**Background**

A brand that sells pool equipment online needs a corded robotic pool cleaner for private pools up to 12 x 6 m and 5 m deep. Owners want to drop it in, leave it and lift out a clean machine. Most returns in this trade come from leaks, from cleaners that stop climbing and from parcels that arrive broken.

**Goals**

- Clean floor, walls and waterline unattended, travelling at 12 m/min or more.
- Move at least 12 m³/h of water against 0.05 bar, and hold back particles of 40 micron and larger.
- Hold 2.5 litres of leaves, or 1 kg of wet debris.
- Let one person empty and rinse it without tools, and renew its wearing parts at home with a screwdriver.
- Sell for about 900 euros. The factory cost should stay under 260 euros, without supply and cable.

**Constraints**

- 40,000 a year.
- At most 500 x 500 x 330 mm and 8.5 kg, drained and without its cable.
- It runs on the brand's existing poolside supply: 29 V DC, 120 W.
- It takes that supply's cable as it is: 18 m long, floating, 9 mm across, with a swivel and a fixed three-pin plug 25 mm across.
- IP68 at 5 m, in chlorinated or salted water, and in full sun.
- The carrying point takes a lift of 150 N, and the cable a pull of 150 N.
- The standard 12 mm test finger must not reach the pump's moving parts.
- It works after a drop of 0.8 m in its carton.

---

**What the pool asks of the machine**

- At 5 m, water presses on every dry space with 0.05 MPa.
- 120 W at 29 V is 4.1 A for pumping, driving and steering together.
- At the 8.5 kg limit the machine weighs 83 N. A 150 N lift leaves 67 N for trapped water, so it must drain as it rises.
- To climb, it must weigh only a few newtons under water.

**Three choices that fix the layout**

1. *One drive motor, steered by the pump's jet.* Two gearmotors would turn more surely. The second adds 0.66 kg, another sealed bore and another motor bridge, and the cost aim rules it out. Both tracks run together, and a side jet turns the machine.
2. *Tracks, not four wheels.* The chassis floor is 12 mm up, so a raised drain cover could ground a wheeled machine between its axles. The tracks' lower runs lie about 7 to 13 mm below that floor. They also carry the drive to the rear without a second gear train.
3. *Pump ahead of the filter.* The filter basket is 198 mm high, and the pump with its jet hood 188 mm. Stacked, they make 386 mm against a limit of 330. Side by side, the basket lifts out of the top. A bag reached from below would mean turning over a wet machine.

**Getting drive to both tracks**

4. The motor gives 1 N m at 143 rpm. Its 12-tooth pinion meshes with 54 teeth inside the right front wheel, so the wheel turns at 31.8 rpm. With 41 ribs at 10.3 mm pitch, the track runs at 0.22 m/s, or 13.4 m/min.
5. The wheel is rated at 4 N m, which pulls 60 N at 67 mm radius. Climbing needs about 8 N for weight and 4 N for water drag, plus brushes and cable. At the 8 N m peak the teeth carry 8/0.054 = 148 N.
6. The right track turns the rear roller, which drives the left track. Splines in the roller's tube and 19 mm hexagons at its ends carry the torque.
7. The wheels turn on water-lubricated acetal bushings. Ball bearings would need seals and cost more.
8. The wheels stretch each TPU track 1%, so there is no tensioner. A flange on each wheel runs between two rows of track teeth and guides the track both ways.

**Scrubbing and gripping**

9. A 15-tooth gear drives the front brush from the same wheel at 114 rpm. Its fin tips move at 0.49 m/s, twice the travel speed, so they scrub. They reach about 1.5 mm below the tracks.
10. The rear roller carries a finned mat and two foam rings for grip on smooth tile.

**Moving and aiming the water**

11. The pump motor gives 0.25 N m at 2,800 rpm, or 73 W. The target flow takes 0.0033 m³/s x 5,000 Pa = 17 W, which leaves room for an open three-bladed impeller.
12. A rocking hood sends the jet to the rear outlet or to either side. Its window spans 18° each way, so a 36° tilt just moves it clear of the duct's window.
13. The hood is round about its pivot, so pressure makes friction and little else: 42 N x 0.3 x 5 mm = 0.06 N m. The servo gives 0.2 N m there.

**Keeping 5 m of water out**

14. The pump and drive motors share one box with the electronics. Its cover carries about 0.05 MPa x 21,000 mm² = 1,050 N, which pushes it shut. It is 3 mm glass-filled PP with ribs every 24 mm. A ribbed strip spanning 117 mm sees about 36 MPa.
15. The box is smoked polycarbonate, so the status light shines out without another sealed window.

**Catching dirt**

16. A 140 x 24 mm inlet takes the target flow at 1 m/s. A soft duckbill keeps debris in when the pump stops.
17. Water crosses a 70 micron inner basket, then four panels of 30 micron cloth. Pleating doubles the cloth to about 0.18 m².
18. Two bypass valves open when the filter clogs.

**Floating level and lifting out**

19. A 0.38 litre foam float on the right offsets the drive motor. A steel counterweight on the left would add about 0.4 kg and make the machine sink harder.
20. A 0.38 kg steel bar trims the rear.
21. Six drain windows of about 22 x 26 mm open behind a soft flap when the machine leaves the water.
22. A clamp on the cable bears under the casing's deck, so a pull bypasses the plug.

**Making it at 40,000 a year**

- Injection moulding suits nearly every plastic piece at this volume. It asks for draft, even walls and snaps that slides can reach.
- ASA: casing, lids, handle, grilles and side panels, for sunlight; also the lid plate and basket handle.
- PP: chassis, ducts and basket. Glass-filled PP: box cover, pump parts and brush holders.
- Acetal: wheels, gears, bushings and clips. Polycarbonate: motor box and lens.
- TPU: tracks and bypass valves. TPE: brush mats, suction strips, drain flap, inlet valve and cable sleeve.
- Roller tubes: PVC extrusion, sawn to length.
- Float and climbing rings: moulded foam.
- Rear weight: sawn 316 bar. Pump retainer: stamped 316.
- Bought: sealed motors and servo, O-rings, socket, screws, handle springs, filter cloth and desiccant. The circuit boards and basket springs are made to order.

**Wiring**

- The cable drops to a sealed socket on the box cover. The main board hangs below the cover with a 5 A fuse.
- Drive and light leads are long enough to plug in with the cover held 120 mm above the box.

**Order of assembly**

1. Fit strips, flap, bypass valves, weight and basket springs to the chassis.
2. Fit the drive motor and light board in the box. Build board, pump, hood and servo on the cover, plug in and clip shut.
3. Add ducts and cable clip. Slide the drive motor's nose into the chassis, which sets the pinion's distance, and screw the unit from below.
4. Build the upper body, pass the cable's plug through it, clamp the cable and screw the casing down.
5. Fit rollers, wheels, tracks and side panels.
6. Add the basket, then the filter lid.

For service, the basket lifts out by hand and its panels unclip. The side panels unclip to free the tracks.

**Check against the brief**

- Speed: met, 13.4 m/min at the track against 12.
- Flow: to be tested.
- Filtration: missed. The cloth is 30 micron, but the panels' unsealed edges leave gaps of 0.2 mm and more, the basket stands about 0.6 mm clear of the inlet all round, and open bypass valves let unfiltered water through. Soft lips must close the panels' edges and the basket's joints with the inlet, its door and the lid, which adds moulding steps and has to be tested. A question for the buyer: may the valves open once the filter clogs, since without them the jet weakens?
- Capacity: met, about 2.9 litres against 2.5; 1 kg to be tested.
- Emptying without tools: met as drawn; latch, basket and door open by hand.
- Wearing parts: met with a cross-head screwdriver. A hexagon socket in the pinion's screw would need a 2 mm key, so it is a cross-recessed countersunk M3. The rear roller must come out for new foam rings or the mat under them.
- Size: met, 416 wide, 452 long and 292 mm high against 500 x 500 x 330.
- Mass: met, 7.5 kg against 8.5.
- Volume: met by the moulds, which have 6 minutes for each set in 4,000 hours a year; assembly time has to be worked out.
- Power: met. The controller holds both motors together to 3.8 A, which leaves 0.3 A of 4.1 for servo and boards, so the pump slows when the tracks work hard.
- Cable: met with the supply at the middle of a long side, where 8.5 m across and 5 m down leave 4.5 m. From a corner the floating cable needs up to 13.4 + 5 = 18.4 m, so the manual must forbid that. The 25 mm plug passes its 26.5 mm hole.
- Climbing, slip, steering, waterline cleaning and the 8 N underwater weight: to be tested; the float may need resizing.
- IP68 at 5 m: to be tested, including creep of the cover, whose ribs must be deepened unless glass-filled PP bears 36 MPa for hours.
- Pool water and sun: to be tested, chiefly on the TPU tracks and PP chassis, and on acetal and nitrile, which chlorine attacks; the O-rings may have to be EPDM. All steel that the water wets is 316, which costs more: screws, basket springs and motor housings of 304 and handle springs of 301 may pit in salted pools, and pits at the motors' O-rings would leak. The trial must show that 316 stays smooth under those rings. Its spring wire is weaker than 301, but the handle springs' 30° of twist loads it to only about 300 MPa.
- Lift and cable pull: to be tested. The grip lies 40 mm ahead of the rear pair of handle screws and the pairs are 12 mm apart, so in a straight lift each front screw may see 150 x 40/12/2 = 250 N. Bosses and deck must be worked out for it.
- Test finger: to be tested. The hood's gaps are under 11 mm. Tilted, it opens one side, which the grille's cells of under 12 mm guard. One guard tooth is left out at the pump retainer. The retainer, its post and its screw stand in that place and leave no opening over 10 mm.
- Carton drop: to be tested once padding for its 59 J is drawn. At the ends, tracks and rear brush stand at least 23 mm beyond the casing and meet the carton first; on its top the handle and the filter lid do.
- Price: not costed; it needs quotes against the 260 euros. One drive motor, plain bushings and snap fits serve it.

Weak spots still open:

- The rear rings run 1.2 times as fast as the track, so they slip and wear. Rear wheels with 23 ribs, not 22, would cut this to 1.15 times; with more, the tracks' lugs would keep the rings from pressing on the floor. The wear that is left needs a trial.
- Track pull may lean a front wheel's rim by an estimated 2.8 mm, with 3.2 mm free. Unless tolerances fit in that 0.4 mm, the side panel must move out.
- Acetal wheels run on acetal bushings, so wear needs a trial, with polyethylene bushings as the alternative.
- A clogged filter panel is held at the top only by its middle catch. At 0.05 bar a wide panel takes about 150 N; the catch must be sized for its share.

**Fine dirt**

The model that follows doesn't yet have the filter basket's soft lips. Their shape and squeeze have to be worked out, so that they seal and the basket still lifts out by hand. They hold up its release.

design.py (build123d, millimetres) builds the pieces and their assembly, and ends with product, the parts list, where each made piece names the folder of its shop programs. Its other words: bodies: what moves as one, the first standing still; joins: how the copies of a body hold; joints: a tree, each at 0 in the pose drawn; after: joints that move first; holds_by: the pair that keeps a setting, or hand, or load; stops: copies that meet at the end of a range; loops: pins that close a linkage; couples: gears, screws, belts and cables; rolls: how it runs on the floor; springs: their two ends; cables: drawn only; order: each copy with the way it comes from, and how far; show: about six seconds of the product at work; comes_out: pulls right out; along: threaded on before the wire is fixed; limbs: a latch, tab or flap that bends as part of its piece; yearly: how many are made in a year; spec: the ratings, loads, sizes and flows of such a product; drives: what moves each axis; tools: tool points with their payload. Part 1 of 4:

FILE: design.py
"""Corded, tracked pool cleaner. +y is forward, +x its right side, z up."""
import math
from bisect import bisect
from functools import cache

from build123d import *


# ---- Moulding and fastening
WALL = 2.6
DRAFT = 0.6  # degrees, the least on every face along a pull
PILOT = 0.8  # of a thread-forming screw's diameter
CLEAR = {3: 3.4, 4: 4.5, 5: 5.5}
BOSS = {3: 6.4, 4: 7.6, 5: 9}

# ---- Running gear; places are (y, z), and lengths along an axle count from the middle of the robot
FRONT, REAR = (150, 70), (-185, 45.5)
FRONT_R, REAR_R = 64, 33  # under the track's band
TENSION = 1.5  # the wheels' ribs stand so far into the band, which stretches it 1%: 30 N in each run
BAND, LUG, LUGS, COG, BEAD = 3.5, 2.5, 48, 3.7, 0.7
TRACK_IN, TRACK_OUT = 169.5, 207
FRONT_RIBS, REAR_RIBS, COGS = 41, 22, 97  # both wheels have the pitch of the stretched track
WHEEL_IN, WHEEL_WEB, WHEEL_HUB, WHEEL_OUT = 169.8, 194.4, 197, 201  # a wheel has room behind the side panel to lean under the track's pull
FLANGE_IN, FLANGE_OUT, FLANGE_PLAY = 173.2, 175.6, 0.5  # a wheel's flange runs between the track's guide teeth and its cogs
AXLE_D, AXLE_END, BUSH_D = 22, 197.2, 27.2
PANEL_IN, PANEL_BACK, PANEL_FACE, PANEL_BORDER, PANEL_EDGE = 204.2, 205.6, 208, 8, -0.4
PANEL_PEGS = [(-118, 34), (-118, -34)]  # along and across the line of the axles, from the front one
PANEL_HOOKS = (-80, -276)
SPAN = math.dist(FRONT, REAR)
TILT = math.degrees(math.atan2(FRONT[1] - REAR[1], FRONT[0] - REAR[0]))
WRAP = math.degrees(math.acos((FRONT_R - REAR_R) / SPAN))  # where the track leaves the wheels

# ---- Gears, 20 degrees
MODULE, SHIFT = 2, 0.3
RING_TEETH, PINION_TEETH, BRUSH_TEETH = 54, 12, 15
GEAR_IN, PINION_OUT, PINION_HEX = 171, 189, 13
PINION_WAY, BRUSH_WAY = 140, -55  # from the front axle
PINION, BRUSH = ((FRONT[0] + MODULE * (RING_TEETH - n) / 2 * math.cos(math.radians(a)), FRONT[1] + MODULE * (RING_TEETH - n) / 2 * math.sin(math.radians(a)))
                 for n, a in ((PINION_TEETH, PINION_WAY), (BRUSH_TEETH, BRUSH_WAY)))

# ---- Rollers
FINS, SLEEVE, TUBE_WALL, SPLINE = 14, 2.3, 2, 2
STRETCH = 0.98  # of its seat, the bore of a wrapped mat or a foam ring
SEAM_SLIT = 1  # between the edges of a mat, as moulded
REAR_TUBE_D, REAR_TUBE_END, REAR_BRUSH_R = 50, 152.3, 45.5
REAR_FIN_RUNS = [(8.7, 36.5), (37.7, 65.5), (66.7, 94.5), (123.5, 152)]
MIDDLE_FIN, SEAM_SLOTS, SEAM_WAY = 7.5, (21.5, 79), 171
REAR_SEAM, FRONT_SEAM, TAB_EAR = (-6, 2.6, 9), (-4, 0, 4), 7  # across a mat's seam: its edge, and the shoulders and ends of its tabs
REAR_TABS, FRONT_TABS = [(0, 29), (79, 16), (153, 16)], [(0, 20), (68, 20), (128, 20)]  # place and neck
RING_R, RING_AT, RING_W = 43.5, 110, 24.5
REAR_JOURNAL, REAR_SEAT, REAR_HEX, REAR_HUB, REAR_STUB = 26, 33, 19, 165, 190
THRUST_R, THRUST_W, THRUST_END = 25, 2, 157.7  # the ring on a rear adaptor that runs against the arm
FRONT_TUBE_D, FRONT_TUBE_END, FRONT_BRUSH_R = 36, 148, 41  # the fins reach 1.5 past the stretched track, and the floor bends them
FRONT_FIN_RUNS, CHEVRON, FIN_GAP = 6, 1, 1.2  # runs each side, and the step from run to run
FRONT_SEAM_WAY = -90
BRUSH_JOURNAL, BRUSH_BUSH, BRUSH_HEX, BRUSH_STUB, HOLDER_IN = 14, 18.6, 10.5, 177, 152.6
HOLDER_SCREWS = [(180, 61), (148, 40)]

# ---- Casing; rows are z, half width, front, rear
CASING_ROWS = [(80, 186, 198, -207), (110, 184.5, 195, -205), (140, 181, 189, -202), (170, 175, 181, -198),
               (200, 167, 171, -192), (230, 157.5, 159, -185), (260, 147, 146, -177), (290, 135, 131, -167)]
CASING_PLAN = [(0, -1), (0.25, -0.992), (0.48, -0.969), (0.68, -0.928), (0.82, -0.866), (0.91, -0.765), (0.96, -0.61), (0.988, -0.35), (1, 0),
               (0.99, 0.24), (0.958, 0.46), (0.895, 0.65), (0.79, 0.795), (0.63, 0.895), (0.43, 0.957), (0.22, 0.99), (0, 1)]
WAIST, CASING_WALL = -10, 2.9
DECK_Z, DECK_FALL = 246.5, 0.072
SKIRT = [(-240, 196.5), (8, 129), (122, 141, 6), (130, 108, 12), (150, 100, 30), (172, 90, 30), (240, 88)]
KEEPER_Y = 64.6  # the edge of the deck that the latch hooks under
HATCH = [(117, -138, 12), (117, 22, 6), (62, 22, 6), (62, KEEPER_Y, 3), (41, KEEPER_Y, 1), (41, 126, 8)]  # right half
GRILLE = [(77, 229, 8), (-3, 228, 8), (-3, 194, 9), (77, 178, 10)]
GRILLE_RIM, GRILLE_PROUD, GRILLE_DEEP, GRILLE_RAMP = 2.4, 3.6, 11, 27
CELL, CELL_WALL = 13.6, 2  # honeycomb pitch
LENS_W, LENS_LOW, LENS_HIGH = 8, 99, 163
GATE_PAD = (0, -158)  # under the lid
STERN_SCREW, STERN_TOWER, BOW_SCREW, BOW_TOWER = (126, -153), 205, (157, 86), 140  # a driver passes ahead of the rear roller

# ---- Lids; heights over the deck, at LID_X, for each y
LID_X = [0, 22, 38, 48, 58, 72, 90, 110, 130, 150, 170]
LID_ROWS = {
    -196: [-4, -4, -4, -4, -3, -2, 0, 2, 3, 3, 3],
    -178: [3, 3, 3, 3, 3, 3, 3, 3, 3, 3, 3],
    -165: [10.5, 10.5, 10, 8.5, 5, 3, 3, 3, 3, 3, 3],
    -150: [19, 19, 18.5, 15, 7, 4, 3.5, 3, 3, 3, 3],
    -135: [27, 26.5, 26, 19, 9, 5, 4.5, 4, 3, 3, 3],
    -120: [33, 32.5, 31.5, 22, 11.5, 6.5, 5.5, 5, 4, 3, 3],
    -103: [30, 29.5, 28.5, 22, 13.5, 8, 6.5, 6, 4.5, 3, 3],
    -85: [31.5, 31, 29.5, 25, 17, 10.5, 8, 7, 5.5, 3, 3],
    -40: [37, 36.5, 35, 31.5, 25, 17, 12, 9.5, 7.5, 3.5, 3],
    10: [42.5, 42, 41, 38, 33, 24, 17, 13, 10, 3.5, 3],
    38: [45.5, 45, 44, 42, 38, 30, 24, 18, 12, 3.5, 3],
    62: [47.5, 47, 46.5, 45.5, 44.5, 40, 34.5, 26, 14, 3.5, 3],
    80: [48.5, 48, 47.5, 46.5, 45, 40, 34.5, 25, 12, 3, 3],
    97: [47, 46.5, 45.5, 44.5, 43, 37, 30, 20, 7, 3, 3],
    110: [20, 20, 20, 20, 20, 19.5, 17, 12, 3.5, 3, 3],
    125: [10, 10, 10, 10, 10, 9.5, 8, 4.5, 3, 3, 3],
    140: [5.5, 5.5, 5.5, 5.5, 5.5, 5.5, 4, 3, 3, 3, 3],
    155: [4, 4, 4, 3.5, 3.5, 3, 3, 3, 3, 3, 3],
    180: [3, 3, 3, 3, 3, 3, 3, 3, 3, 3, 3]}
LID_WALL, LID_INSET, LID_EDGE, SEAM_GAP = 2.5, 5.5, 3.5, 0.6
SEAM = [(200, -230), (200, 40), (62, 40, 12), (52, 98, 10)]  # right half of the filter lid
TAB_W, TAB_LOW, TAB_CORNER, NOTCH_Z, TOE_R, NOTCH_RIBS = 133.6, 236.5, 240.3, 231.8, 0.9, 8.5
HINGE, HINGE_PIN, KNUCKLE, LID_SWING, LATCH_SWING = (-180.4, 236), 3, 3, 105, 5
HEEL_X, HEEL_W, HEEL_REAR, HEEL_FRONT, HEEL_REACH = 42.2, 4.4, -176.6, -159, -153.5  # the lid's two stops
OUTLET = [(40, -167, 7), (40, -124, 7)]  # right half
OUTLET_Z, OUTLET_SLOPE, OUTLET_THICK = 272.5, 22, 4
LATCH_W, LATCH_REAR, LATCH_Z = 56, 76, 275.5
LATCH_PIVOT, LATCH_HOOK, LATCH_CATCH, LATCH_STOP = 66, (43, 51), 1.9, 271.8
LATCH_SCREW, PLATE_SCREWS, PLATE_Z, PLATE_TOWER, CHANNEL = (16, 50), [(54, -5), (54, -100)], 228.3, 255, 42
PLATE_T, CHANNEL_END, RAMP = 2.2, 36.1, [(-92, 230.5), (-134, 258.2), (-142, 258.5)]
EAR_SCREW, HANDLE_SCREWS, FLOAT_SCREWS = (127, 30), [(113, 108), (101, 120)], [(132, -20), (132, -90)]
HANDLE_ROWS = [(0, 134, 164, 273, 290), (35, 133, 163, 272.5, 289.5), (60, 130, 159, 269.5, 288), (80, 122, 151, 261, 285),
               (100, 101, 137, 243, 276), (116, 91, 123, 226, 262), (130, 87, 106, 214, 240)]  # x, rear, front, low, high
HANDLE_RIBS = 12  # pitch
SLEEVE_AT, SLEEVE_Z, CABLE_D = (-71, 118), 241, 9
PLUG_HOLE, CABLE_WELL, ANCHOR_Z = 26.5, 33, 233.5  # the cable's plug passes the top lid; its clip bears under the deck
FLOAT_PLAN = [(117.5, -112, 6), (147.5, -112, 6), (147.5, 0, 6), (117.5, 0, 6)]  # on the drive motor's side, which it keeps level in the water
FLOAT_LOW, FLOAT_HIGH = 94, 234

# ---- Chassis
FLOOR, TUB_REAR_X, TUB_FRONT_X, TUB_TOP = 12, 161, 167, 150
TUB_BACK, TUB_BACK_LEAN = -126, 6.4
STERN_Z, RIB_PITCH, RIB_H = 89, 7, 1.8
STERN_PLAN = [(0, -166), (50, -164), (95, -159), (125, -150), (147, -134), (158.5, -113), (162, -86), (162.4, -40), (162.4, 2)]
GUARD_R, ARCH_R, BOW_RIBS = 60, FRONT_BRUSH_R + 2, 35
AXLE_RIBS, ARM_RIBS, ARM_WEB, ARM_OUT = (143, 160), (21.3, 34, 66, 80), -111, 167.5
INLET_L, INLET_W, INLET_TOP = 140, 24, 42
GUIDE_AT, GUIDE_PLAY, GUIDE_KNEE, GUIDE_TOP, GUIDE_LEAD = (96, 45), 0.4, 44, 70, 9  # ribs that lead the basket on to the inlet
SPRING_AT, STRIP_ROW, STRIP_L, STRIP_STUD = (86, 38), 30, 56, 17
SPRING_D, SPRING_WIRE = 10, 0.8
DRAINS, DRAIN_PITCH, DRAIN_STUD_Z = 6, 27, 54
BYPASS, BYPASS_SCREW, BYPASS_BOSS, BYPASS_T, BYPASS_SQUEEZED = (-40, 55), 29, 171, 2.5, 2.2
WEIGHT_Y, WEIGHT_Z, WEIGHT_SCREW, WEIGHT = -148, 103, 40, (130, 25, 15)

# ---- Motor unit; the glands are for O-rings 164 x 4, 47 x 4, 32 x 3 and 25 x 3, squeezed 20%
BOX_Y, BOX_RUN, BOX_R, BOX_FLOOR, BOX_RIM, BOX_WALL = 90, 85, 60.3, 75, 140, 3
BOX_RIBS, COVER_RIBS = (42, 72), (0, 24, 48, 72)  # against 5 m of water
BOX_LEGS, LEG_Z, LEG_D, LEG_PILOT = [(side * BOX_RIBS[1], y) for side in (1, -1) for y in (70, 110)], 56, 12, 0.88  # a wide pilot, as polycarbonate wants
SEAL_R, SEAL_Z, CLIP_X, LUG_Z = 57.2, 134.7, 25, 128
TONGUES, COVER_LIP = [(-58, -38), (-11, 11), (38, 58)], 3.6  # the box's rim stands in slots of the cover, which holds it in against the O-ring
SPOUT_STEP, SPOUT_END, DRIVE_SEAL_X, DRIVE_BORE, FORK_X, DRIVE_NECK, DRIVE_NOSE = 118, 142, 125, 53.4, 132, 40, 30
PUMP_Y, PUMP_D, PUMP_LOW, PUMP_TOP, PUMP_BORES, PUMP_SEALS = 80, 52, 50, 132, (36.8, 29.8), (137, 146.5)
RETAINER_Z, RETAINER_T, RETAINER_SCREW, PUMP_NECK = 152, 1.5, (0, 47), 22
SHAFT_D, SHAFT_TOP, IMPELLER_D, BLADES, BLADE_SPAN, BLADE_LOW, BLADE_RISE = 8, 180, 66.6, 3, 88, 165, 16
TUBE_BORE, TUBE_LOW, TUBE_POST, POST_Z = 68, 160, (34, 29.5), 174
HOOD_Z, HOOD_R, HOOD_L, HOOD_WALL, HOOD_WINDOW, HOOD_GAP, HOOD_SWING = 186, 52, 80, 1.8, 18, 0.5, 36
SERVO_Z, SERVO_FACE, SERVO_SPIGOT, SERVO_SCREWS, SERVO_EAR, LEVER_R = 160, 131, (-12, 137), [(-37, 138), (19, 138)], 155, 44
SERVO_SHAFT, SERVO_HEX, SERVO_END, LEVER_HUB = 8, 7, 6.8, 8.8
SOCKET_AT, CABLE_POST, CABLE_CLIP_Z = (-68, 120), (-88, 100), 178
JAW_LOW, JAW_TOP, JAW_BORE, JAW_SCREW, JAW_BACK, JAW_BAR = 224.3, ANCHOR_Z - 0.2, CABLE_D - 1, 10, 11, 6.6
BOARD_AT, BOARD, BOARD_HOLES, HOLDER_Z, HOLDER_BOSSES = (-28, 123.6, 103), (104, 42), (92, 32), 128, [(-56, 132), (4, 132)]
BOARD_PLUGS = {"supply": (-34, 15.5), "pump": (-1, -15.5), "drive": (47, 0), "servo": (16, 17), "light": (36, -17.5)}  # from the board's middle
LED_PLUG, VH_MATED = -12, 18.1  # the top of a power plug, from the board's underside
LED_Y, LED_LOW, LED_BOARD, DESICCANT_AT = 144.2, 92, (18, 36.7), (-62, 75)
DUCT_Z, DUCT_ROOF, DUCT_WALL, DUCT_SCOOP = 187.5, 224, 2, 37
DUCT_PLAN = [(56.5, 42.3), (100, 28, 30), (160, 28), (160, 73), (86, 80, 25), (56.5, 117.7)]  # right half
DUCT_SCREWS, DUCT_POST = [(64, 31), (108, 86)], (76, 62)

# ---- Filter basket, about its own upright axis
BASKET_Y, BASKET_X, BASKET_HALF, BASKET_LEAN = -56, 105, 60, 3
DOOR_Z, FRAME_LOW, FRAME_HIGH, FRAME_T, COLLAR_TOP, BASKET_TOP = 30, 35, 205, 2.4, 225.5, 228
PANEL_T, WIDE_HALF, PANEL_HIGH, FRAME_EDGE, CHIMNEY_TOP, VALVE_TOP = 9, 93.7, 164, 4.5, 50, 118
BOW_SPAN, BOW_GAP, BOW_T, BARB_W, BARB_TOP, PANEL_SWING = 50, 1.8, 1.6, 16, 169.5, 6  # the catch on top of a panel
PANEL_RIM, PANEL_BAR, PANEL_BARS = 2.6, 2.4, [(-19.5, 19.5), (-48, 0, 48)]  # the bars of a narrow and a wide panel
PLEAT, PLEAT_DEEP, CLOTH = 6, 5.4, 0.5
CLASP_Z, VALVE_STUDS = 53, [(x, y) for x in (-55, 0, 55) for y in (22, -22)]
BAIL_Z, BAIL_Y = 217.5, 61
SPRING_LEGS, SPRING_COILS, SPRING_SEAT = (-20, 16), 4.4, BAIL_Y + 3.4

X, Y, Z = Vector(1, 0, 0), Vector(0, 1, 0), Vector(0, 0, 1)
PLANES = {"x": (Plane.YZ, 1), "y": (Plane.XZ, -1), "z": (Plane.XY, 1)}


# ======== Sketches and drafted features

def lean(height, angle=DRAFT):
    return height * math.tan(math.radians(angle))


def polar(radius, angle, centre=(0, 0)):
    return centre[0] + radius * math.cos(math.radians(angle)), centre[1] + radius * math.sin(math.radians(angle))


def rect(u0, u1, v0, v1, r=0):
    return [(u0, v0, r), (u1, v0, r), (u1, v1, r), (u0, v1, r)]


def oblong(width, height, r=0, centre=(0, 0)):
    return rect(centre[0] - width / 2, centre[0] + width / 2, centre[1] - height / 2, centre[1] + height / 2, r)


def hexagon(flats, centre=(0, 0)):
    return [polar(flats / math.sqrt(3), 60 * k, centre) for k in range(6)]


def whole(half):
    """An outline from its right half."""
    return half + [(-p[0], *p[1:]) for p in reversed(half) if p[0]]


def turned(points, angle, centre=(0, 0)):
    return [(*polar(math.hypot(p[0], p[1]), angle + math.degrees(math.atan2(p[1], p[0])), centre), *p[2:]) for p in points]


def sketch(points, inset=0, plane=Plane.XY):
    """A face through corners (u, v) or (u, v, radius), drawn in by inset all round."""
    if sum(a[0] * b[1] - a[1] * b[0] for a, b in zip(points, points[1:] + points[:1])) < 0:
        points = points[::-1]
    corners, bends = [Vector(p[0], p[1]) for p in points], []
    for k, corner in enumerate(corners):
        come, go = (corner - corners[k - 1]).normalized(), (corners[(k + 1) % len(corners)] - corner).normalized()
        turn = math.atan2(come.cross(go).Z, come.dot(go))
        corner += Z.cross(come + go) * (inset / (1 + come.dot(go)))
        radius = max(points[k][2] - inset * math.copysign(1, turn), 0.5) if points[k][2:] and points[k][2] else 0
        reach = radius * math.tan(abs(turn) / 2)
        bends.append((corner - come * reach, corner + (go - come).normalized() * radius * (1 / math.cos(turn / 2) - 1) if radius else None, corner + go * reach))
    edges = []
    for bend, following in zip(bends, bends[1:] + bends[:1]):
        if bend[1] is not None:
            edges.append(Edge.make_three_point_arc(*bend))
        if (following[0] - bend[2]).length > 1e-5:
            edges.append(Edge.make_line(bend[2], following[0]))
    return Face(Wire(edges)).moved(plane.location)


def section(points):
    """A half section (radius, z) to revolve about z."""
    return sketch(points, plane=Plane.XZ)


def along(axis, solid, start, end):
    plane, way = PLANES[axis]
    return (solid if (end - start) * way > 0 else solid.mirror(Plane.XY)).moved(plane.offset(start * way).location)


def prism(axis, points, start, end, draft=DRAFT, inset=0):
    """An outline drawn at start, which narrows by the draft toward end. Outlines are (y, z) along x, (x, z) along y, (x, y) along z."""
    face, run = sketch(points, inset), Z * abs(end - start)
    return along(axis, Solid.extrude_taper(face, run, draft) if draft else Solid.extrude(face, run), start, end)


def spun(axis, centre, profile, start=0, way=1):
    """A half section (radius, distance from start), revolved about a line through centre."""
    return along(axis, Solid.revolve(section(profile), 360, Axis.Z).moved(Pos(*centre)), start, start + way)


def peg(axis, centre, start, end, d, draft=DRAFT):
    """A round of d at start, which narrows toward end."""
    length = abs(end - start)
    return spun(axis, centre, [(0, 0), (d / 2, 0), (d / 2 - lean(length, draft), length), (0, length)], start, end - start)


def boss(axis, centre, tip, root, screw):
    return peg(axis, centre, tip, root, BOSS[screw], -DRAFT)


def pilot(axis, centre, mouth, bottom, screw, share=PILOT):
    """The cored hole for a thread-forming screw, with its lead-in."""
    r, depth = share * screw / 2, abs(bottom - mouth)
    return spun(axis, centre, [(0, -0.2), (r + 0.7, -0.2), (r, 0.5), (r - lean(depth - 0.5), depth), (0, depth)], mouth, bottom - mouth)


def slab(x0, x1, y0, y1, z0, z1):
    return Solid.make_box(x1 - x0, y1 - y0, z1 - z0, Plane((x0, y0, z0)))


def both(*solids):
    """The features and their mirror images on the left."""
    return [*solids, *(s.mirror(Plane.YZ) for s in solids)]


def around(solid, count, first=0):
    return [solid.rotate(Axis.Z, first + k * 360 / count) for k in range(count)]


def pairs(*points):
    return [(side * p[0], *p[1:]) for p in points for side in (1, -1)]


def ease(stations, values, at):
    """A smooth curve through the values that never overshoots them."""
    k = min(max(bisect(stations, at) - 1, 0), len(stations) - 2)
    rate = lambda i: (values[i + 1] - values[i]) / (stations[i + 1] - stations[i]) if 0 <= i < len(values) - 1 else 0
    slope = lambda i: 2 * rate(i - 1) * rate(i) / (rate(i - 1) + rate(i)) if rate(i - 1) * rate(i) > 0 else 0
    h = stations[k + 1] - stations[k]
    t = (at - stations[k]) / h
    return (1 + 2 * t) * (1 - t) ** 2 * values[k] + t * (1 - t) ** 2 * h * slope(k) + t * t * (3 - 2 * t) * values[k + 1] + t * t * (t - 1) * h * slope(k + 1)


def closed(curve, *corners):
    """A section made of a curve and straight lines back to its start."""
    stops = [curve @ 1, *map(Vector, corners), curve @ 0]
    return Wire([curve, *(Edge.make_line(a, b) for a, b in zip(stops, stops[1:]))])


def honeycomb(u0, u1, v0, v1, centre):
    """Hexagonal cells whose middles lie within the bounds."""
    middles = [(centre[0] + i * CELL * math.sqrt(3) / 2, centre[1] + (j + i % 2 / 2) * CELL) for i in range(-4, 5) for j in range(-3, 4)]
    return [hexagon(CELL - CELL_WALL, m) for m in middles if u0 < m[0] < u1 and v0 < m[1] < v1]


# ======== The skin, from which casing, lids, handle, grilles and lens are cut

@cache
def hull(inset=0.0, side_inset=None):
    """The casing's outer body, drawn in by inset."""
    ring, wires = whole(CASING_PLAN), []
    steps = [0]
    for a, b in zip(ring, ring[1:] + ring[:1]):
        steps.append(steps[-1] + math.dist(a, b))
    sides = inset if side_inset is None else side_inset
    for z, half, front, rear in CASING_ROWS:
        points = [(u * (half - sides), WAIST + v * (front - (inset + sides) / 2 - WAIST if v > 0 else WAIST - rear - inset), z) for u, v in ring]
        wires.append(Wire([Edge.make_spline(points, periodic=True, parameters=steps)]))
    return Solid.make_loft(wires)


def deck_z(y):
    return DECK_Z - DECK_FALL * y


def under_deck(lift=0.0):
    return prism("x", [(-260, deck_z(-260) + lift), (260, deck_z(260) + lift), (260, -60), (-260, -60)], -260, 260, 0)


def under_skirt(lift=0.0):
    return prism("x", [*((y, z + lift, *r) for y, z, *r in SKIRT), (SKIRT[-1][0], -60), (SKIRT[0][0], -60)], -260, 260, 0)


def skirt_z(y):
    (y0, z0), (y1, z1) = SKIRT[:2]
    return z0 + (z1 - z0) * (y - y0) / (y1 - y0)


def lid_z(x, y):
    return deck_z(y) + ease(list(LID_ROWS), lid_column(abs(x)), y)


@cache
def lid_column(x):
    return [ease(LID_X, row, x) for row in LID_ROWS.values()]


@cache
def crown(depth=0.0):
    """All that lies under the lids' top, or depth under it."""
    ball = [(0, 0, 1)] + [(*polar(math.sin(t), a), math.cos(t)) for t in (0.35, 0.7) for a in range(0, 360, 45)]
    height = lambda x, y: min(lid_z(x + a * depth, y + b * depth) - c * depth for a, b, c in ball) if depth > 0 else lid_z(x, y) - depth
    half, low = [12, 22, 30, 36, 42, 48, 54, 60, 68, 78, 90, 104, 118, 132, 146, 162], 200 - depth
    across = [-x for x in half[::-1]] + [0] + half
    return Solid.make_loft([closed(Edge.make_spline([(x, y, height(x, y)) for x in across], parameters=across), (across[-1], y, low), (across[0], y, low))
                            for y in range(-192, 177, 8)])


def lid_shell(room):
    """Both lids as one, round the room that is left under the crown."""
    shell = (crown() - (room & hull(0.3 + LID_WALL, LID_INSET + LID_WALL))) & hull(0.3, LID_INSET)
    return shell.fillet(LID_EDGE, shell.faces().filter_by(lambda face: face.center().Z > DECK_Z + 20).sort_by(SortBy.AREA)[-1].outer_wire().edges())


@cache
def grip(wall=0.0):
    """The handle's body, or the room in it."""
    xs, wires = [row[0] for row in HANDLE_ROWS], []
    for k in range(-20, 21):
        x = k * (xs[-1] - wall / 2) / 20
        size = lambda i, at=abs(x): ease(xs, [row[i] for row in HANDLE_ROWS], at)
        thick = lambda i: wall * math.hypot(1, size(i, abs(x) + 0.5) - size(i, abs(x) - 0.5))
        rear, front, low, high = size(1) + thick(1), size(2) - thick(2), size(3) - wall, size(4) - thick(4)
        arch = [(1, 0), (0.975, 0.3), (0.91, 0.6), (0.74, 0.85), (0.4, 0.97), (0, 1)]
        points = [(x, (front + rear) / 2 + u * (front - rear) / 2, low + v * (high - low)) for u, v in whole(arch)]
        wires.append(closed(Edge.make_spline(points, parameters=list(range(len(points))))))
    return Solid.make_loft(wires)


def under_handle(lift):
    xs = [row[0] for row in HANDLE_ROWS]
    arch = Edge.make_spline([(x, 0, ease(xs, [row[3] for row in HANDLE_ROWS], abs(x)) + lift) for x in range(-xs[-1], xs[-1] + 1, 10)])
    return Solid.extrude(Face(closed(arch, (xs[-1], 0, 150), (-xs[-1], 0, 150))), Y * 260)


# ======== Casing and what sits on it

def grille_window():
    return prism("x", GRILLE, 175, 140, inset=GRILLE_RIM - 0.35)


def lens_slot():
    return prism("y", rect(-LENS_W / 2, LENS_W / 2, LENS_LOW, LENS_HIGH, 3.5), 205, 175, inset=-0.3)


def tab_notch(wall=0.0):
    return prism("z", rect(-TAB_W / 2 - 1, TAB_W / 2 + 1, -200, -167), 270, NOTCH_Z - wall, inset=-wall)


def pin_way():
    """The bore for a hinge pin, tight in the lug."""
    return peg("x", HINGE, 64, 54, HINGE_PIN - 0.03, 0)


def heel_slot():
    """The way of a heel of the lid, up to the deck that stops it."""
    plan = lambda front: rect(HEEL_X - HEEL_W / 2 - 0.7, HEEL_X + HEEL_W / 2 + 0.7, HEEL_REAR - 3, front)
    return (prism("z", plan(-145), 200, 262) & under_deck(-WALL)).fuse(prism("z", plan(HEEL_FRONT + 1.4), 200, 262))


def make_casing():
    cheeks = prism("z", oblong(11, 50, 0, (HEEL_X, -172)), 262, 200) & prism("x", [(-195, 207), (-174, 207), (-151, 246), (-150, 262), (-195, 262)], 30, 55, 0)
    cheeks -= prism("z", oblong(HEEL_W + 1.4, 50, 0, (HEEL_X, -180)), 200, NOTCH_Z - WALL)
    fulcrum = prism("z", oblong(8, 2.6, 0, (HEEL_X, HINGE[0])), NOTCH_Z - 1, HINGE[1] - TOE_R - 0.1)
    room = hull(CASING_WALL) & under_deck(-WALL)
    posts = [(at, top, deep) for place, top, deep in ((STERN_SCREW, STERN_TOWER, 38), (BOW_SCREW, BOW_TOWER, 66)) for at in pairs(place)]
    lug = [(HINGE[0] - KNUCKLE, HINGE[1] + KNUCKLE, KNUCKLE - 0.1), (HINGE[0] + KNUCKLE, HINGE[1] + KNUCKLE, KNUCKLE - 0.1), (HINGE[0] + KNUCKLE + 0.1, NOTCH_Z - 1), (HINGE[0] + 2, 226), (HINGE[0] - 0.5, 226), (HINGE[0] - KNUCKLE - 0.1, NOTCH_Z)]
    with BuildPart() as casing:
        add(hull() & under_deck())
        add(room.cut(tab_notch(WALL), *both(cheeks), *(boss("z", at, top, 262, 5) for at, top, _ in posts)), mode=Mode.SUBTRACT)
        add(peg("z", SLEEVE_AT, ANCHOR_Z, 250, CABLE_WELL + 2 * WALL, -DRAFT) & under_deck(-1))  # takes the cable's pull
        add([under_skirt(), prism("z", whole(HATCH), 270, 225, 0), tab_notch(), lens_slot(), *both(grille_window()),
             peg("z", SLEEVE_AT, 250, 225, CABLE_WELL, 0)], mode=Mode.SUBTRACT)
        add([prism("z", rect(x - 0.6, x + 0.6, HINGE[0] + 4.5, -166.5), NOTCH_Z - 1, TAB_LOW + 1) for x in (k * NOTCH_RIBS for k in (-6, *range(-4, 5), 6))])
        add([pilot("z", at, top, top + deep, 5) & hull(CASING_WALL - 0.4) for at, top, deep in posts], mode=Mode.SUBTRACT)
        add(both(prism("x", lug, 55, 63.4, 0) & prism("z", rect(55, 63.4, -190, -170), 222, 240), fulcrum))
        add(both(heel_slot()), mode=Mode.SUBTRACT)
        # level seats for the handle's screws, and bosses for the top lid and the float
        add([peg("z", at, deck_z(at[1]) - 3.2, deck_z(at[1]) + 0.6, 11.5, 0) for at in pairs(*HANDLE_SCREWS)])
        add([boss("z", at, deck_z(at[1]) - 14, deck_z(at[1]) + 0.6, 5) for at in pairs(EAR_SCREW)])
        add([*(boss("z", at, FLOAT_HIGH, deck_z(at[1]) - 1, 5) for at in FLOAT_SCREWS), peg("z", GATE_PAD, deck_z(GATE_PAD[1]) - 1, deck_z(GATE_PAD[1]) + 1.4, 8)])
        add([*(peg("z", at, 225, 250, CLEAR[5], 0) for at in pairs(*HANDLE_SCREWS)),
             *(pilot("z", at, deck_z(at[1]) + 0.6, deck_z(at[1]) - 11.5, 5) for at in pairs(EAR_SCREW)),
             *(pilot("z", at, FLOAT_HIGH, deck_z(at[1]) - WALL, 5) for at in FLOAT_SCREWS), *both(pin_way())], mode=Mode.SUBTRACT)
    return casing.part


def outlet_plane(lift=0.0):
    """The top of the rear outlet's honeycomb."""
    middle = (OUTLET[0][1] + OUTLET[1][1]) / 2
    return Plane((0, middle, OUTLET_Z + lift), x_dir=X, z_dir=Z.rotate(Axis.X, OUTLET_SLOPE))


def over(plane):
    return slab(-120, 120, -120, 120, 0, 80).moved(plane.location)


def over_tab_edge(lift=0.0):
    edge = Edge.make_three_point_arc((-TAB_W / 2, -210, TAB_CORNER + lift), (0, -210, TAB_LOW + lift), (TAB_W / 2, -210, TAB_CORNER + lift))
    return Solid.extrude(Face(closed(edge, (TAB_W / 2 + lean(35), -210, 275), (-TAB_W / 2 - lean(35), -210, 275))), Y * 42)


def filter_lid_plan():
    return prism("z", whole(SEAM), 200, 320, inset=-0.5)


def seam_gap():
    """The filter lid's place in the top lid."""
    return prism("z", whole(SEAM), 230, 300, -DRAFT, 0.4 - SEAM_GAP)


def latch_notch():
    return prism("z", rect(-LATCH_W / 2, LATCH_W / 2, LATCH_REAR, 120, 3), 270, 310, 0, -0.5)


def heel_width():
    return prism("z", oblong(HEEL_W + 0.3, 120, 0, (HEEL_X, -165)), 290, 200)


def lid_ribs():
    """The sides of the duct to the rear outlet. Each ends in a heel, which meets the underside of the deck when the lid is open,
    and a toe, which then stands on the casing and spares the hinge pin."""
    stop = turned([(y - HINGE[0], deck_z(y) - WALL - HINGE[1]) for y in (HEEL_REACH, -182)], -LID_SWING, HINGE)
    over_deck = lambda y: (y, deck_z(y) + 0.4)
    toe = [(HINGE[0] + 0.9, HINGE[1] + 3.6), (HINGE[0] - 1.35, HINGE[1] - TOE_R, TOE_R), (HEEL_REAR, HINGE[1] - TOE_R)]
    heel = [*toe, (HEEL_REAR + 0.6, stop[0][1]), *stop, over_deck(HEEL_FRONT), over_deck(-146), (-146, 290), (-171, 290), (-174, 258)]
    side = [over_deck(-147), over_deck(RAMP[-1][0] - 0.5), (RAMP[-1][0] - 0.4, RAMP[-1][1] + 0.1), *((y, z + 0.1) for y, z in RAMP[-2::-1]), (40, PLATE_Z + PLATE_T + 0.1), (40, 295), (-147, 295)]
    return both(prism("x", heel, 30, 55, 0) & heel_width(),
                prism("x", side, 30, 55, 0) & prism("z", rect(CHANNEL - 1.4, CHANNEL + 1.4, -150, CHANNEL_END), 295, 225))


def make_filter_lid():
    surround = prism("z", whole(OUTLET), 300, 250, 2, -2.8) & over(outlet_plane(-OUTLET_THICK))
    mouth = prism("z", whole(OUTLET), 300, 250, 2, -0.4)
    middle = outlet_plane().origin.Y
    field = prism("z", whole([(34.5, -166), (38.2, -161.5), (38.2, -129.5), (34.5, -125)]), 290, 250, 0.8)
    cells = [prism("z", cell, 284, 250, 0.8, -0.15) & field for cell in honeycomb(-41, 41, middle - 22, middle + 22, (0, middle + 1))]
    outlet = surround - (mouth & over(outlet_plane())).fuse(*cells)
    bosses = [boss("z", at, tip, 300, 4) - pilot("z", at, tip, lid_z(*at) - 3.8, 4)
              for places, tip in ((PLATE_SCREWS, PLATE_TOWER), ([LATCH_SCREW], LATCH_Z + 1.2)) for at in pairs(*places)]
    knuckle = [(HINGE[0] - KNUCKLE, HINGE[1] - KNUCKLE, KNUCKLE - 0.1), (HINGE[0] + KNUCKLE, HINGE[1] - KNUCKLE, KNUCKLE - 0.1), (HINGE[0] + KNUCKLE, HINGE[1] + 1),
               (HINGE[0] + KNUCKLE + 2, TAB_CORNER + 1.5), (HINGE[0] + 3, TAB_CORNER + 1.5), (HINGE[0] - KNUCKLE, HINGE[1] + 1.8)]
    rib = [(HINGE[0] + 2.2, HINGE[1] - 2), (HINGE[0] + 9.6, TAB_CORNER + 2, 4), (HINGE[0] + 11.4, 260.4), (HINGE[0] + 10, 260.4), (HINGE[0] + 3.6, TAB_CORNER + 1), (HINGE[0] + 2.2, TAB_CORNER - 1)]
    with BuildPart() as lid:
        add(lid_shell(crown(LID_WALL).fuse(mouth).cut(outlet, *bosses, *lid_ribs())))
        add(filter_lid_plan() - under_deck(0.4).cut(over_tab_edge(), *lid_ribs()) - latch_notch(), mode=Mode.INTERSECT)
        add(both(prism("x", knuckle, TAB_W / 2 - 3.1, TAB_W / 2 - 0.1, 0) - peg("x", HINGE, 62, 70, HINGE_PIN + 0.25, 0)))
        add(both(prism("x", rib, 60, 70, 0) & prism("z", rect(TAB_W / 2 - 3.1, TAB_W / 2 - 0.1, -190, -160), 261, 232)))
    return lid.part


def make_lid_plate():
    """Covers the basket, and is the floor of the duct to the rear outlet. A wall under its ramp follows the basket's rim."""
    rear, front, rim, half = BASKET_Y - 77, BASKET_Y + 75, BASKET_Y - 57.5, CHANNEL + 3
    under = [(RAMP[0][0] - 1, PLATE_Z - 0.4), (RAMP[1][0] + 3.5, RAMP[1][1] - 4.9), (RAMP[1][0] + 3.2, PLATE_Z - 1), (RAMP[0][0] - 1, PLATE_Z - 1)]
    ramp = [*RAMP, (RAMP[2][0], RAMP[2][1] - 1.4), (rear - 0.5, RAMP[1][1] - 1.5), (rear, PLATE_Z), (RAMP[0][0], PLATE_Z)]
    with BuildPart() as plate:
        extrude(sketch(whole([(113, rear, 10), (113, front, 4), (half + 1, front, 2), (half + 1, CHANNEL_END, 1)]), plane=Plane.XY.offset(PLATE_Z)), PLATE_T)
        add(prism("x", ramp, -60, 60, 0) & prism("z", rect(-half, half, -150, -80), PLATE_Z, 270))
        add((prism("x", under, -60, 60, 0) & prism("z", rect(2.2 - half, half - 2.2, -150, -80), PLATE_Z - 1, 270)) - prism("z", oblong(110, 2.6, 0, (0, rim)), 260, PLATE_Z - 2), mode=Mode.SUBTRACT)
        add([peg("z", at, PLATE_Z + 1, PLATE_TOWER, 13.2) for at in pairs(*PLATE_SCREWS)])
        add([hole for at in pairs(*PLATE_SCREWS) for hole in (peg("z", at, PLATE_Z - 1, PLATE_TOWER - PLATE_T, 8.8), peg("z", at, PLATE_TOWER - 3, PLATE_TOWER + 1, CLEAR[4], 0))], mode=Mode.SUBTRACT)
    return plate.part


def make_latch():
    """A ribbed button on a leaf. Its two hooks hang under the middle of the leaf, so that the lid's lift can't turn them out; pressing the button does."""
    low, face, catch = LATCH_Z - 0.8, KEEPER_Y - 0.4, deck_z(KEEPER_Y + 1) - WALL - 0.2
    inner, outer = LATCH_HOOK
    button = rect(-LATCH_W / 2, LATCH_W / 2, LATCH_REAR, SEAM[-1][1] - 0.8, 2.5)
    top = lambda drop: prism("x", [(70, lid_z(0, 70) - drop), (90, lid_z(0, 88) - drop, 30), (102, lid_z(0, 98) - 1 - drop), (102, 250), (70, 250)], -40, 40, 0)
    hook = [(face - 3.8, low + 1), (face - 3.1, catch - 6.5), (face - 0.2, catch - 6.5), (KEEPER_Y + LATCH_CATCH, catch - 1.2), (KEEPER_Y + LATCH_CATCH, catch), (face, catch), (face, low + 1)]
    arm = [(LATCH_W / 2 - 1, LATCH_REAR + 3), (inner, LATCH_REAR + 3, 2), (inner, face - 3.9), (outer, face - 3.9), (outer, LATCH_REAR + 10, 3), (LATCH_W / 2 - 1, LATCH_REAR + 10)]
    with BuildPart() as latch:
        add(prism("z", button, low, 296) & top(0))
        add(prism("z", button, LATCH_Z - 2, 296, inset=2) & top(2.2), mode=Mode.SUBTRACT)
        add([prism("z", oblong(1.4, 15, 0.5, (x, 86)), 294, 280, 0) & top(-0.5) - top(1) for x in range(-24, 25, 6)])
        # leaf, foot, arms and hooks
        extrude(sketch(rect(-22, 22, LATCH_SCREW[1] + 5, LATCH_REAR + 1), plane=Plane.XY.offset(low)), 2)
        extrude(sketch(rect(-24, 24, LATCH_SCREW[1] - 6, LATCH_SCREW[1] + 6, 3), plane=Plane.XY.offset(low)), 2)
        add(both(prism("z", arm, low, low + 3.6), prism("x", hook, inner, outer, 0) & prism("z", rect(inner + 0.1, outer - 0.1, 50, 80), low + 1, catch - 8)))
        add([peg("z", at, LATCH_Z - 2, LATCH_Z + 3, CLEAR[4], 0) for at in pairs(LATCH_SCREW)], mode=Mode.SUBTRACT)
    return latch.part


def handle_holes():
    return [peg("z", at, 285, 230, BOSS[5] + 2.4) for at in pairs(*HANDLE_SCREWS)]


def make_top_lid():
    seam, nose, ear_z = SEAM[1][1] + SEAM_GAP, SEAM[-1][1] + SEAM_GAP, deck_z(EAR_SCREW[1]) + 0.6
    apron = prism("z", rect(-20, 20, nose - 3, nose + 2.7), 295, LATCH_STOP - WALL)
    drops = both(prism("z", rect(EAR_SCREW[0] - 8, EAR_SCREW[0] + 8, seam - 3, seam + 2.5), 270, ear_z))
    well = peg("z", SLEEVE_AT, 285, SLEEVE_Z, CABLE_WELL + 0.5).fuse(peg("z", SLEEVE_AT, 230, 250, PLUG_HOLE, 0))
    with BuildPart() as lid:
        add(lid_shell(crown(LID_WALL).cut(apron, *drops, peg("z", SLEEVE_AT, 285, SLEEVE_Z - 2.4, CABLE_WELL + 5.5)).fuse(well, *handle_holes())))
        add([seam_gap(), under_deck()], mode=Mode.SUBTRACT)
        extrude(sketch(rect(-19, 19, nose - 5.5, nose + 1), plane=Plane.XY.offset(LATCH_STOP)), -WALL)  # stops the latch's button
        add(both(prism("z", rect(EAR_SCREW[0] - 7, EAR_SCREW[0] + 7, EAR_SCREW[1] - 6.5, seam + 1), ear_z, ear_z + 2.2, 0) - peg("z", EAR_SCREW, ear_z - 1, ear_z + 3, CLEAR[5], 0)))
    return lid.part


def make_handle():
    """Open underneath, with ribs close enough for fingers to bear on."""
    low = lambda x: ease([row[0] for row in HANDLE_ROWS], [row[3] for row in HANDLE_ROWS], abs(x))
    ribs = [prism("z", oblong(1.9, 70, 0, (x, 140)), 294, low(x) + 1) for x in range(-5 * HANDLE_RIBS, 5 * HANDLE_RIBS + 1, HANDLE_RIBS)]
    bosses = [(at, deck_z(at[1]) + 0.6) for at in pairs(*HANDLE_SCREWS)]
    over_foot = slab(-125, 125, 60, 180, 250, 300) - under_handle(1)
    with BuildPart() as handle:
        add(grip())
        add(grip(WALL).cut(*ribs), mode=Mode.SUBTRACT)
        add(crown().moved(Pos(0, 0, 0.15)), mode=Mode.SUBTRACT)
        add([boss("z", at, tip, 290, 5) - (over_foot - grip(WALL / 2)) for at, tip in bosses])
        add([pilot("z", at, tip, tip + 45, 5) - (over_foot - grip(WALL)) for at, tip in bosses], mode=Mode.SUBTRACT)
    return handle.part


def grille_plane(depth):
    """Parallel to the casing's side at the grille, depth inside it."""
    return Plane((163.5 - depth, 40, 204), x_dir=Y.rotate(Axis.Z, 6), z_dir=X.rotate(Axis.Y, -16.5).rotate(Axis.Z, 6))


def grille_barbs():
    """Blanks for the upper and the lower barb."""
    lower = prism("y", [(157.5, 187), (163, 184.9), (172, 184.9), (172, 187)], -4, 4, 0)
    return [prism("y", [(144, 225), (149.5, 227.2), (160, 227.2), (160, 225)], 46, 54, 0), lower.rotate(Axis((0, 0, 186), X), -11.3).moved(Pos(0, 50, 0))]


def barb_gaps():
    """Upright room between each barb and the flange, for the casing's wall."""
    return [prism("z", turned(oblong(3.5, 9), 8, (x, 50)), *span, 0) for x, span in ((153.65, (225.8, 300)), (166.05, (187, 100)))]


@cache
def make_right_grille():
    ramp = lambda drop: prism("z", [(110, 120), (110, -20), (170 - drop, -20), (166.5 - drop, 2), (152 - drop, GRILLE_RAMP), (140 - drop, GRILLE_RAMP), (140 - drop, 120)], -30, 30, 0) \
        .rotate(Axis((163.5, 0, 0), Y), -16.5).moved(Pos(0, 0, 204))
    pocket = (prism("x", GRILLE, 175, 135, inset=GRILLE_RIM + 2.1) & over(grille_plane(GRILLE_DEEP))) - ramp(0)
    field = prism("x", [(71, 219), (67, 223.5), (GRILLE_RAMP + 2, 223), (GRILLE_RAMP + 2, 194), (65, 186.5), (71, 191)], 175, 130) - over(grille_plane(GRILLE_DEEP - 1))
    with BuildPart() as grille:
        add((prism("x", GRILLE, 175, 135, inset=GRILLE_RIM) & over(grille_plane(GRILLE_DEEP + 4))) - ramp(2.6) - pocket)
        add([prism("x", cell, 162, 132, inset=-0.1) & field for cell in honeycomb(24, 76, 186, 226, (49, 204))], mode=Mode.SUBTRACT)
        add(hull(-1), mode=Mode.INTERSECT)
        add((prism("x", GRILLE, 145, 178, inset=-0.2) - pocket) & (hull(-GRILLE_PROUD) - hull(-0.1)))
        add([(barb & hull(CASING_WALL + 0.15)) - gap for barb, gap in zip(grille_barbs(), barb_gaps())])
        add(barb_gaps()[0], mode=Mode.SUBTRACT)
    return grille.part


def make_left_grille():
    with BuildPart() as grille:
        add(make_right_grille().mirror(Plane.YZ))
    return grille.part


def make_lens():
    shape = rect(-LENS_W / 2, LENS_W / 2, LENS_LOW, LENS_HIGH, 3.5)
    middle = (LENS_LOW + LENS_HIGH) / 2
    with BuildPart() as lens:
        add(prism("y", shape, 170, 205, 0, -1.2) & hull(-1.4) - hull(-0.05))
        add(prism("y", shape, 205, 170, inset=-0.15) & hull(-0.7) - hull(8))
        add(prism("z", whole([(LENS_W / 2 + 0.6, 195), (LENS_W / 2 + 0.6, 186.5), (LENS_W / 2 - 0.6, 183.5)]), middle - 4, middle + 4, 0) & hull(CASING_WALL + 0.15))
        add(prism("y", shape, 170, 205, inset=1.5) & hull(0.3), mode=Mode.SUBTRACT)
    return lens.part


def make_cable_sleeve():
    """A bend relief, slit down one side so that it goes round the cable behind its plug."""
    r, bore = PLUG_HOLE / 2, CABLE_D / 2
    with BuildPart() as sleeve:
        revolve(section([(r - 2.4, -5), (r - 0.5, -5), (r + 1.6, -3.4), (r + 1.6, -2.4), (r, -2.4), (r, 0), (r + 2.5, 0), (r + 2.5, 1.5), (bore + 3.5, 4, 3), (bore + 1.8, 20),
                         (bore + 0.4, 20), (bore + 0.05, 0.5), (r - 2.6, 0)]), Axis.Z)
        add(prism("z", rect(-0.55, 0.55, -r - 4, 0), -6, 21, 0), mode=Mode.SUBTRACT)
    return sleeve.part


def make_float_housing():
    with BuildPart() as housing:
        add(prism("z", FLOAT_PLAN, FLOAT_LOW, FLOAT_HIGH))
        add(prism("z", FLOAT_PLAN, FLOAT_LOW, FLOAT_HIGH - 2.2, inset=1.8), mode=Mode.SUBTRACT)
        add([peg("z", at, FLOAT_HIGH - 4, FLOAT_HIGH + 1, CLEAR[5], 0) for at in FLOAT_SCREWS], mode=Mode.SUBTRACT)
    return housing.part


def make_float():
    """Closed-cell foam, 0.8 over size all round, pushed up into its housing."""
    with BuildPart() as foam:
        add(prism("z", FLOAT_PLAN, FLOAT_LOW, FLOAT_HIGH - 7, inset=1))
    return foam.part

# ======== Chassis

@cache
def stern_stations():
    """For each rib of the right half: its foot, the way it faces, and how far it leans out to meet the casing."""
    path = Edge.make_spline(STERN_PLAN, tangents=[X, Y])
    stations = []
    for k in range(int(path.length / RIB_PITCH)):
        at = (k + 0.5) * RIB_PITCH / path.length
        foot, out = path @ at, (path % at).cross(Z)
        rise = skirt_z(out.Y) - skirt_z(0)
        start = foot + Z * skirt_z(foot.Y)
        meets = [(p - start).dot(out) for p, _ in hull(RIB_H + 0.7).find_intersection_points(Axis(start, out + Z * rise))]
        stations.append((foot, out, min(m for m in meets if m > 0)))
    return stations


def stern_reach(out, reach, t):
    """How far the wall stands out at t of its height: a straight lean, then the flare."""
    straight = 2 + 13 * out.Y ** 2
    return straight * t + (reach - straight) * t ** 6


def stern_body():
    wires = []
    for t in (0, 0.2, 0.4, 0.55, 0.68, 0.78, 0.86, 0.93, 1):
        half = []
        for foot, out, reach in stern_stations():
            spot, side = foot + out * stern_reach(out, reach, t), Z.cross(out)
            if abs((Vector(STERN_SCREW) - foot).dot(side)) < 6.5:  # the screw's channel lies here
                half.append(spot)
                continue
            rear_flank = min(max(abs(out.Y / out.X), 0.35), 1.2) if (foot + out * reach).X > 152 else 0.35
            half += [spot - side * (0.6 + RIB_H * rear_flank), spot - side * 0.6 + out * RIB_H, spot + side * 0.6 + out * RIB_H, spot + side * (0.6 + RIB_H * 0.35)]
        corners = whole([(p.X, p.Y) for p in half] + [(TUB_FRONT_X - 1, 26)])
        wires.append(Wire.make_polygon([(x, y, STERN_Z + t * (skirt_z(y) - 0.2 - STERN_Z)) for x, y in corners]))
    return Solid.make_loft(wires)


def stern_room():
    wires, low = [], STERN_Z + WALL
    for t in (0, 0.2, 0.4, 0.55, 0.68, 0.78, 0.86, 0.93, 1):
        half = []
        for foot, out, reach in stern_stations():
            height = skirt_z(foot.Y + out.Y * reach) - STERN_Z
            share = (WALL + t * (height - WALL)) / height
            slope = (stern_reach(out, reach, share + 0.01) - stern_reach(out, reach, share - 0.01)) / (0.02 * height)
            half.append(foot + out * (stern_reach(out, reach, share) - WALL * math.hypot(1, slope)))
        level = lambda x, y: (x, y, low + t * (skirt_z(y) + 0.3 - low))
        points = [level(-p.X, p.Y) for p in half[::-1]] + [level(p.X, p.Y) for p in half]
        wires.append(closed(Edge.make_spline(points, parameters=list(range(len(points)))), level(TUB_FRONT_X - 5, 22), level(5 - TUB_FRONT_X, 22)))
    return Solid.make_loft(wires).fuse(Solid.extrude(Face(wires[-1]), Z * 6))


def tub_back(z):
    return TUB_BACK - lean(z - FLOOR, TUB_BACK_LEAN)


def tub(inner):
    """The lower tub or its room. Its flat sides are upright outside, where slides form them."""
    def plan(z):
        side = (3.4 - lean(z - FLOOR) if inner else 0)
        wall, back, bow = WALL * inner, tub_back(z) + WALL * inner, lean(z - 100, 1.5) - WALL * inner
        return sketch(whole([(128 - wall / 2, back, 20), (TUB_REAR_X - side, back + 46 - 0.6 * wall), (TUB_REAR_X - side, 6 + wall), (TUB_FRONT_X - side, 14 + wall), (TUB_FRONT_X - side, 129 + bow),
                             (145, 153 + bow, 60), (110, 177 + bow, 110), (45, 194 + bow, 280)]), plane=Plane.XY.offset(z))
    return Solid.make_loft([plan(z).outer_wire() for z in (FLOOR + WALL * inner, TUB_TOP + inner)], ruled=True)


def brush_arch(radius):
    start, top = polar(radius, 176, BRUSH), polar(radius, 90, BRUSH)
    arc = Edge.make_three_point_arc(*((-200, *p) for p in (start, polar(radius, 130, BRUSH), top)))
    return Solid.extrude(Face(closed(arc, (-200, 240, top[1]), (-200, 240, 0), (-200, start[0] - lean(start[1], 4), 0))), X * 400)


def guard_x(z):
    """The inner face of the front wheel's guard."""
    return TUB_FRONT_X - 3.3 + lean(abs(z - 100))


def outside_guard(far):
    return prism("y", [(guard_x(-40), -40), (guard_x(100), 100), (guard_x(140), 140), (far, 140), (far, -40)], 80, 260, 0)


def outside_arm(far):
    return prism("y", [(TUB_REAR_X - 3 + lean(135), -40), (TUB_REAR_X - 3 - lean(105), 200), (far, 200), (far, -40)], -260, -82, 0)


def on_side(u, v=0):
    """(y, z) of a place given along and across the line of the axles."""
    return turned([(u, v)], TILT, FRONT)[0]


def side_openings():
    """Holes through a side of the chassis; the pinion's is on the right only."""
    mouth = turned(rect(0, 40, -8.2, 8.2), BRUSH_WAY, BRUSH)
    return [peg("x", REAR, 164, 156, REAR_SEAT + 0.06), prism("x", rect(REAR[0] - 13.5, REAR[0] + 13.5, 5, REAR[1]), 164, 156),
            peg("x", BRUSH, 171, 162, 16.6), prism("x", mouth, 171, 162), prism("x", oblong(34, 32, 3, BYPASS), 164, 156),
            *(peg("x", at, 170, 162, CLEAR[5] + 0.1) for at in HOLDER_SCREWS),
            prism("x", turned(rect(PANEL_HOOKS[0] - 3.4, PANEL_HOOKS[0] + 0.7, -9.3, 9.3), TILT, FRONT), 168, 162, 0),
            prism("x", turned(rect(PANEL_HOOKS[1] - 0.7, PANEL_HOOKS[1] + 3.4, -9.3, 9.3), TILT, FRONT), 162, 156.5, 0)]


def pinion_opening():
    """A pilot for the drive motor's nose, which sets the pinion's distance from the front axle."""
    return peg("x", PINION, 171, 156, DRIVE_NOSE + 0.5)


def drain_openings():
    windows = [prism("y", oblong(DRAIN_PITCH - 5, 26, 2, ((k - (DRAINS - 1) / 2) * DRAIN_PITCH, 31)), -140, -121) for k in range(DRAINS)]
    return windows + [peg("y", (x, DRAIN_STUD_Z), -140, -125, 4.3) for x in drain_studs()]


def drain_studs():
    return [(k - DRAINS / 2) * DRAIN_PITCH for k in range(1, DRAINS)]


def strip_places():
    return [(k * (STRIP_L + 1), BASKET_Y + side * STRIP_ROW) for side in (1, -1) for k in range(-2, 3)]


def spring_places():
    return pairs((SPRING_AT[0], BASKET_Y + SPRING_AT[1] + 5), (SPRING_AT[0], BASKET_Y - SPRING_AT[1] - 5))


def bow_tower(wall, low, high):
    """Round toward the middle, and square where it joins the side."""
    (x, y), r, side = BOW_SCREW, 6.5, TUB_FRONT_X - 2.4
    return prism("z", [(x - r, y - r, r - 0.1), (side, y - r, 1), (side, y + r, 1), (x - r, y + r, r - 0.1)], low, high, inset=-wall)


def axle_rib(y):
    """Ties the wheel's guard to the bow, behind the stub axle."""
    low = BRUSH[1] + math.sqrt(ARCH_R ** 2 - (y - BRUSH[0]) ** 2) + 1.5
    outline = [(120, low), (FRONT_TUBE_END + 2, low), (TUB_FRONT_X - 4, low - 14), (TUB_FRONT_X - 1, low - 14), (TUB_FRONT_X - 1, 115), (120, 115)]
    return prism("y", outline, y - 3, y + 3, 0) & prism("z", oblong(80, 3.2, 0, (140, y)), 116, 50)


def arm_ribs():
    """On the outside of a rear arm, up to a collar round the bearing."""
    collar = lambda wall, draft: peg("x", REAR, TUB_REAR_X - 1, ARM_OUT, 60.4 + 2 * wall, draft)
    ribs = [prism("x", rect(REAR[0] + 6 * (z < 30), -84, z - WALL / 2, z + WALL / 2), TUB_REAR_X - 1, ARM_OUT) for z in ARM_RIBS]
    return (collar(WALL, DRAFT) & prism("x", rect(REAR[0] - 12, -84, 20, 94), TUB_REAR_X - 1, ARM_OUT)).fuse(*ribs) - collar(0, -DRAFT)


def basket_guides():
    """Ribs round the basket's foot, whose ramps centre it before it meets the inlet."""
    x, y = (v + FRAME_EDGE + GUIDE_PLAY for v in corner(FRAME_LOW))
    face = lambda at: [(at - lean(DOOR_Z - FLOOR), FLOOR + 1), (at + lean(GUIDE_KNEE - DOOR_Z), GUIDE_KNEE), (at + GUIDE_LEAD, GUIDE_TOP)]
    free = lambda at: face(at) + [(at + GUIDE_LEAD + 2, GUIDE_TOP), (at + GUIDE_LEAD + 7, FLOOR + 1)]
    rear = [(BASKET_Y - v, z) for v, z in face(y)] + [(tub_back(GUIDE_TOP) + 0.5, GUIDE_TOP), (TUB_BACK + 1, FLOOR + 1)]
    ends = [prism("y", free(x), -200, 200, 0) & prism("z", oblong(300, 2.6, 0, (0, BASKET_Y + side * GUIDE_AT[1])), FLOOR + 1, GUIDE_TOP) for side in (1, -1)]
    sides = [prism("x", outline, 0, 200, 0) & prism("z", oblong(2.6, 400, 0, (GUIDE_AT[0], 0)), FLOOR + 1, GUIDE_TOP) for outline in ([(BASKET_Y + v, z) for v, z in free(y)], rear)]
    return both(*ends, *sides)


def inlet_spigot():
    """Its top is chamfered for the basket's door."""
    outline = oblong(INLET_L + 4.8, INLET_W + 4.8, 5, (0, BASKET_Y))
    rows = [(FLOOR + 1, 0), (INLET_TOP - 3, lean(INLET_TOP - 4 - FLOOR)), (INLET_TOP, 1.5)]
    return Solid.make_loft([sketch(outline, inset, Plane.XY.offset(z)).outer_wire() for z, inset in rows], ruled=True)


def inlet_bore(top):
    return prism("z", oblong(INLET_L, INLET_W, 3, (0, BASKET_Y)), FLOOR - 1, top)
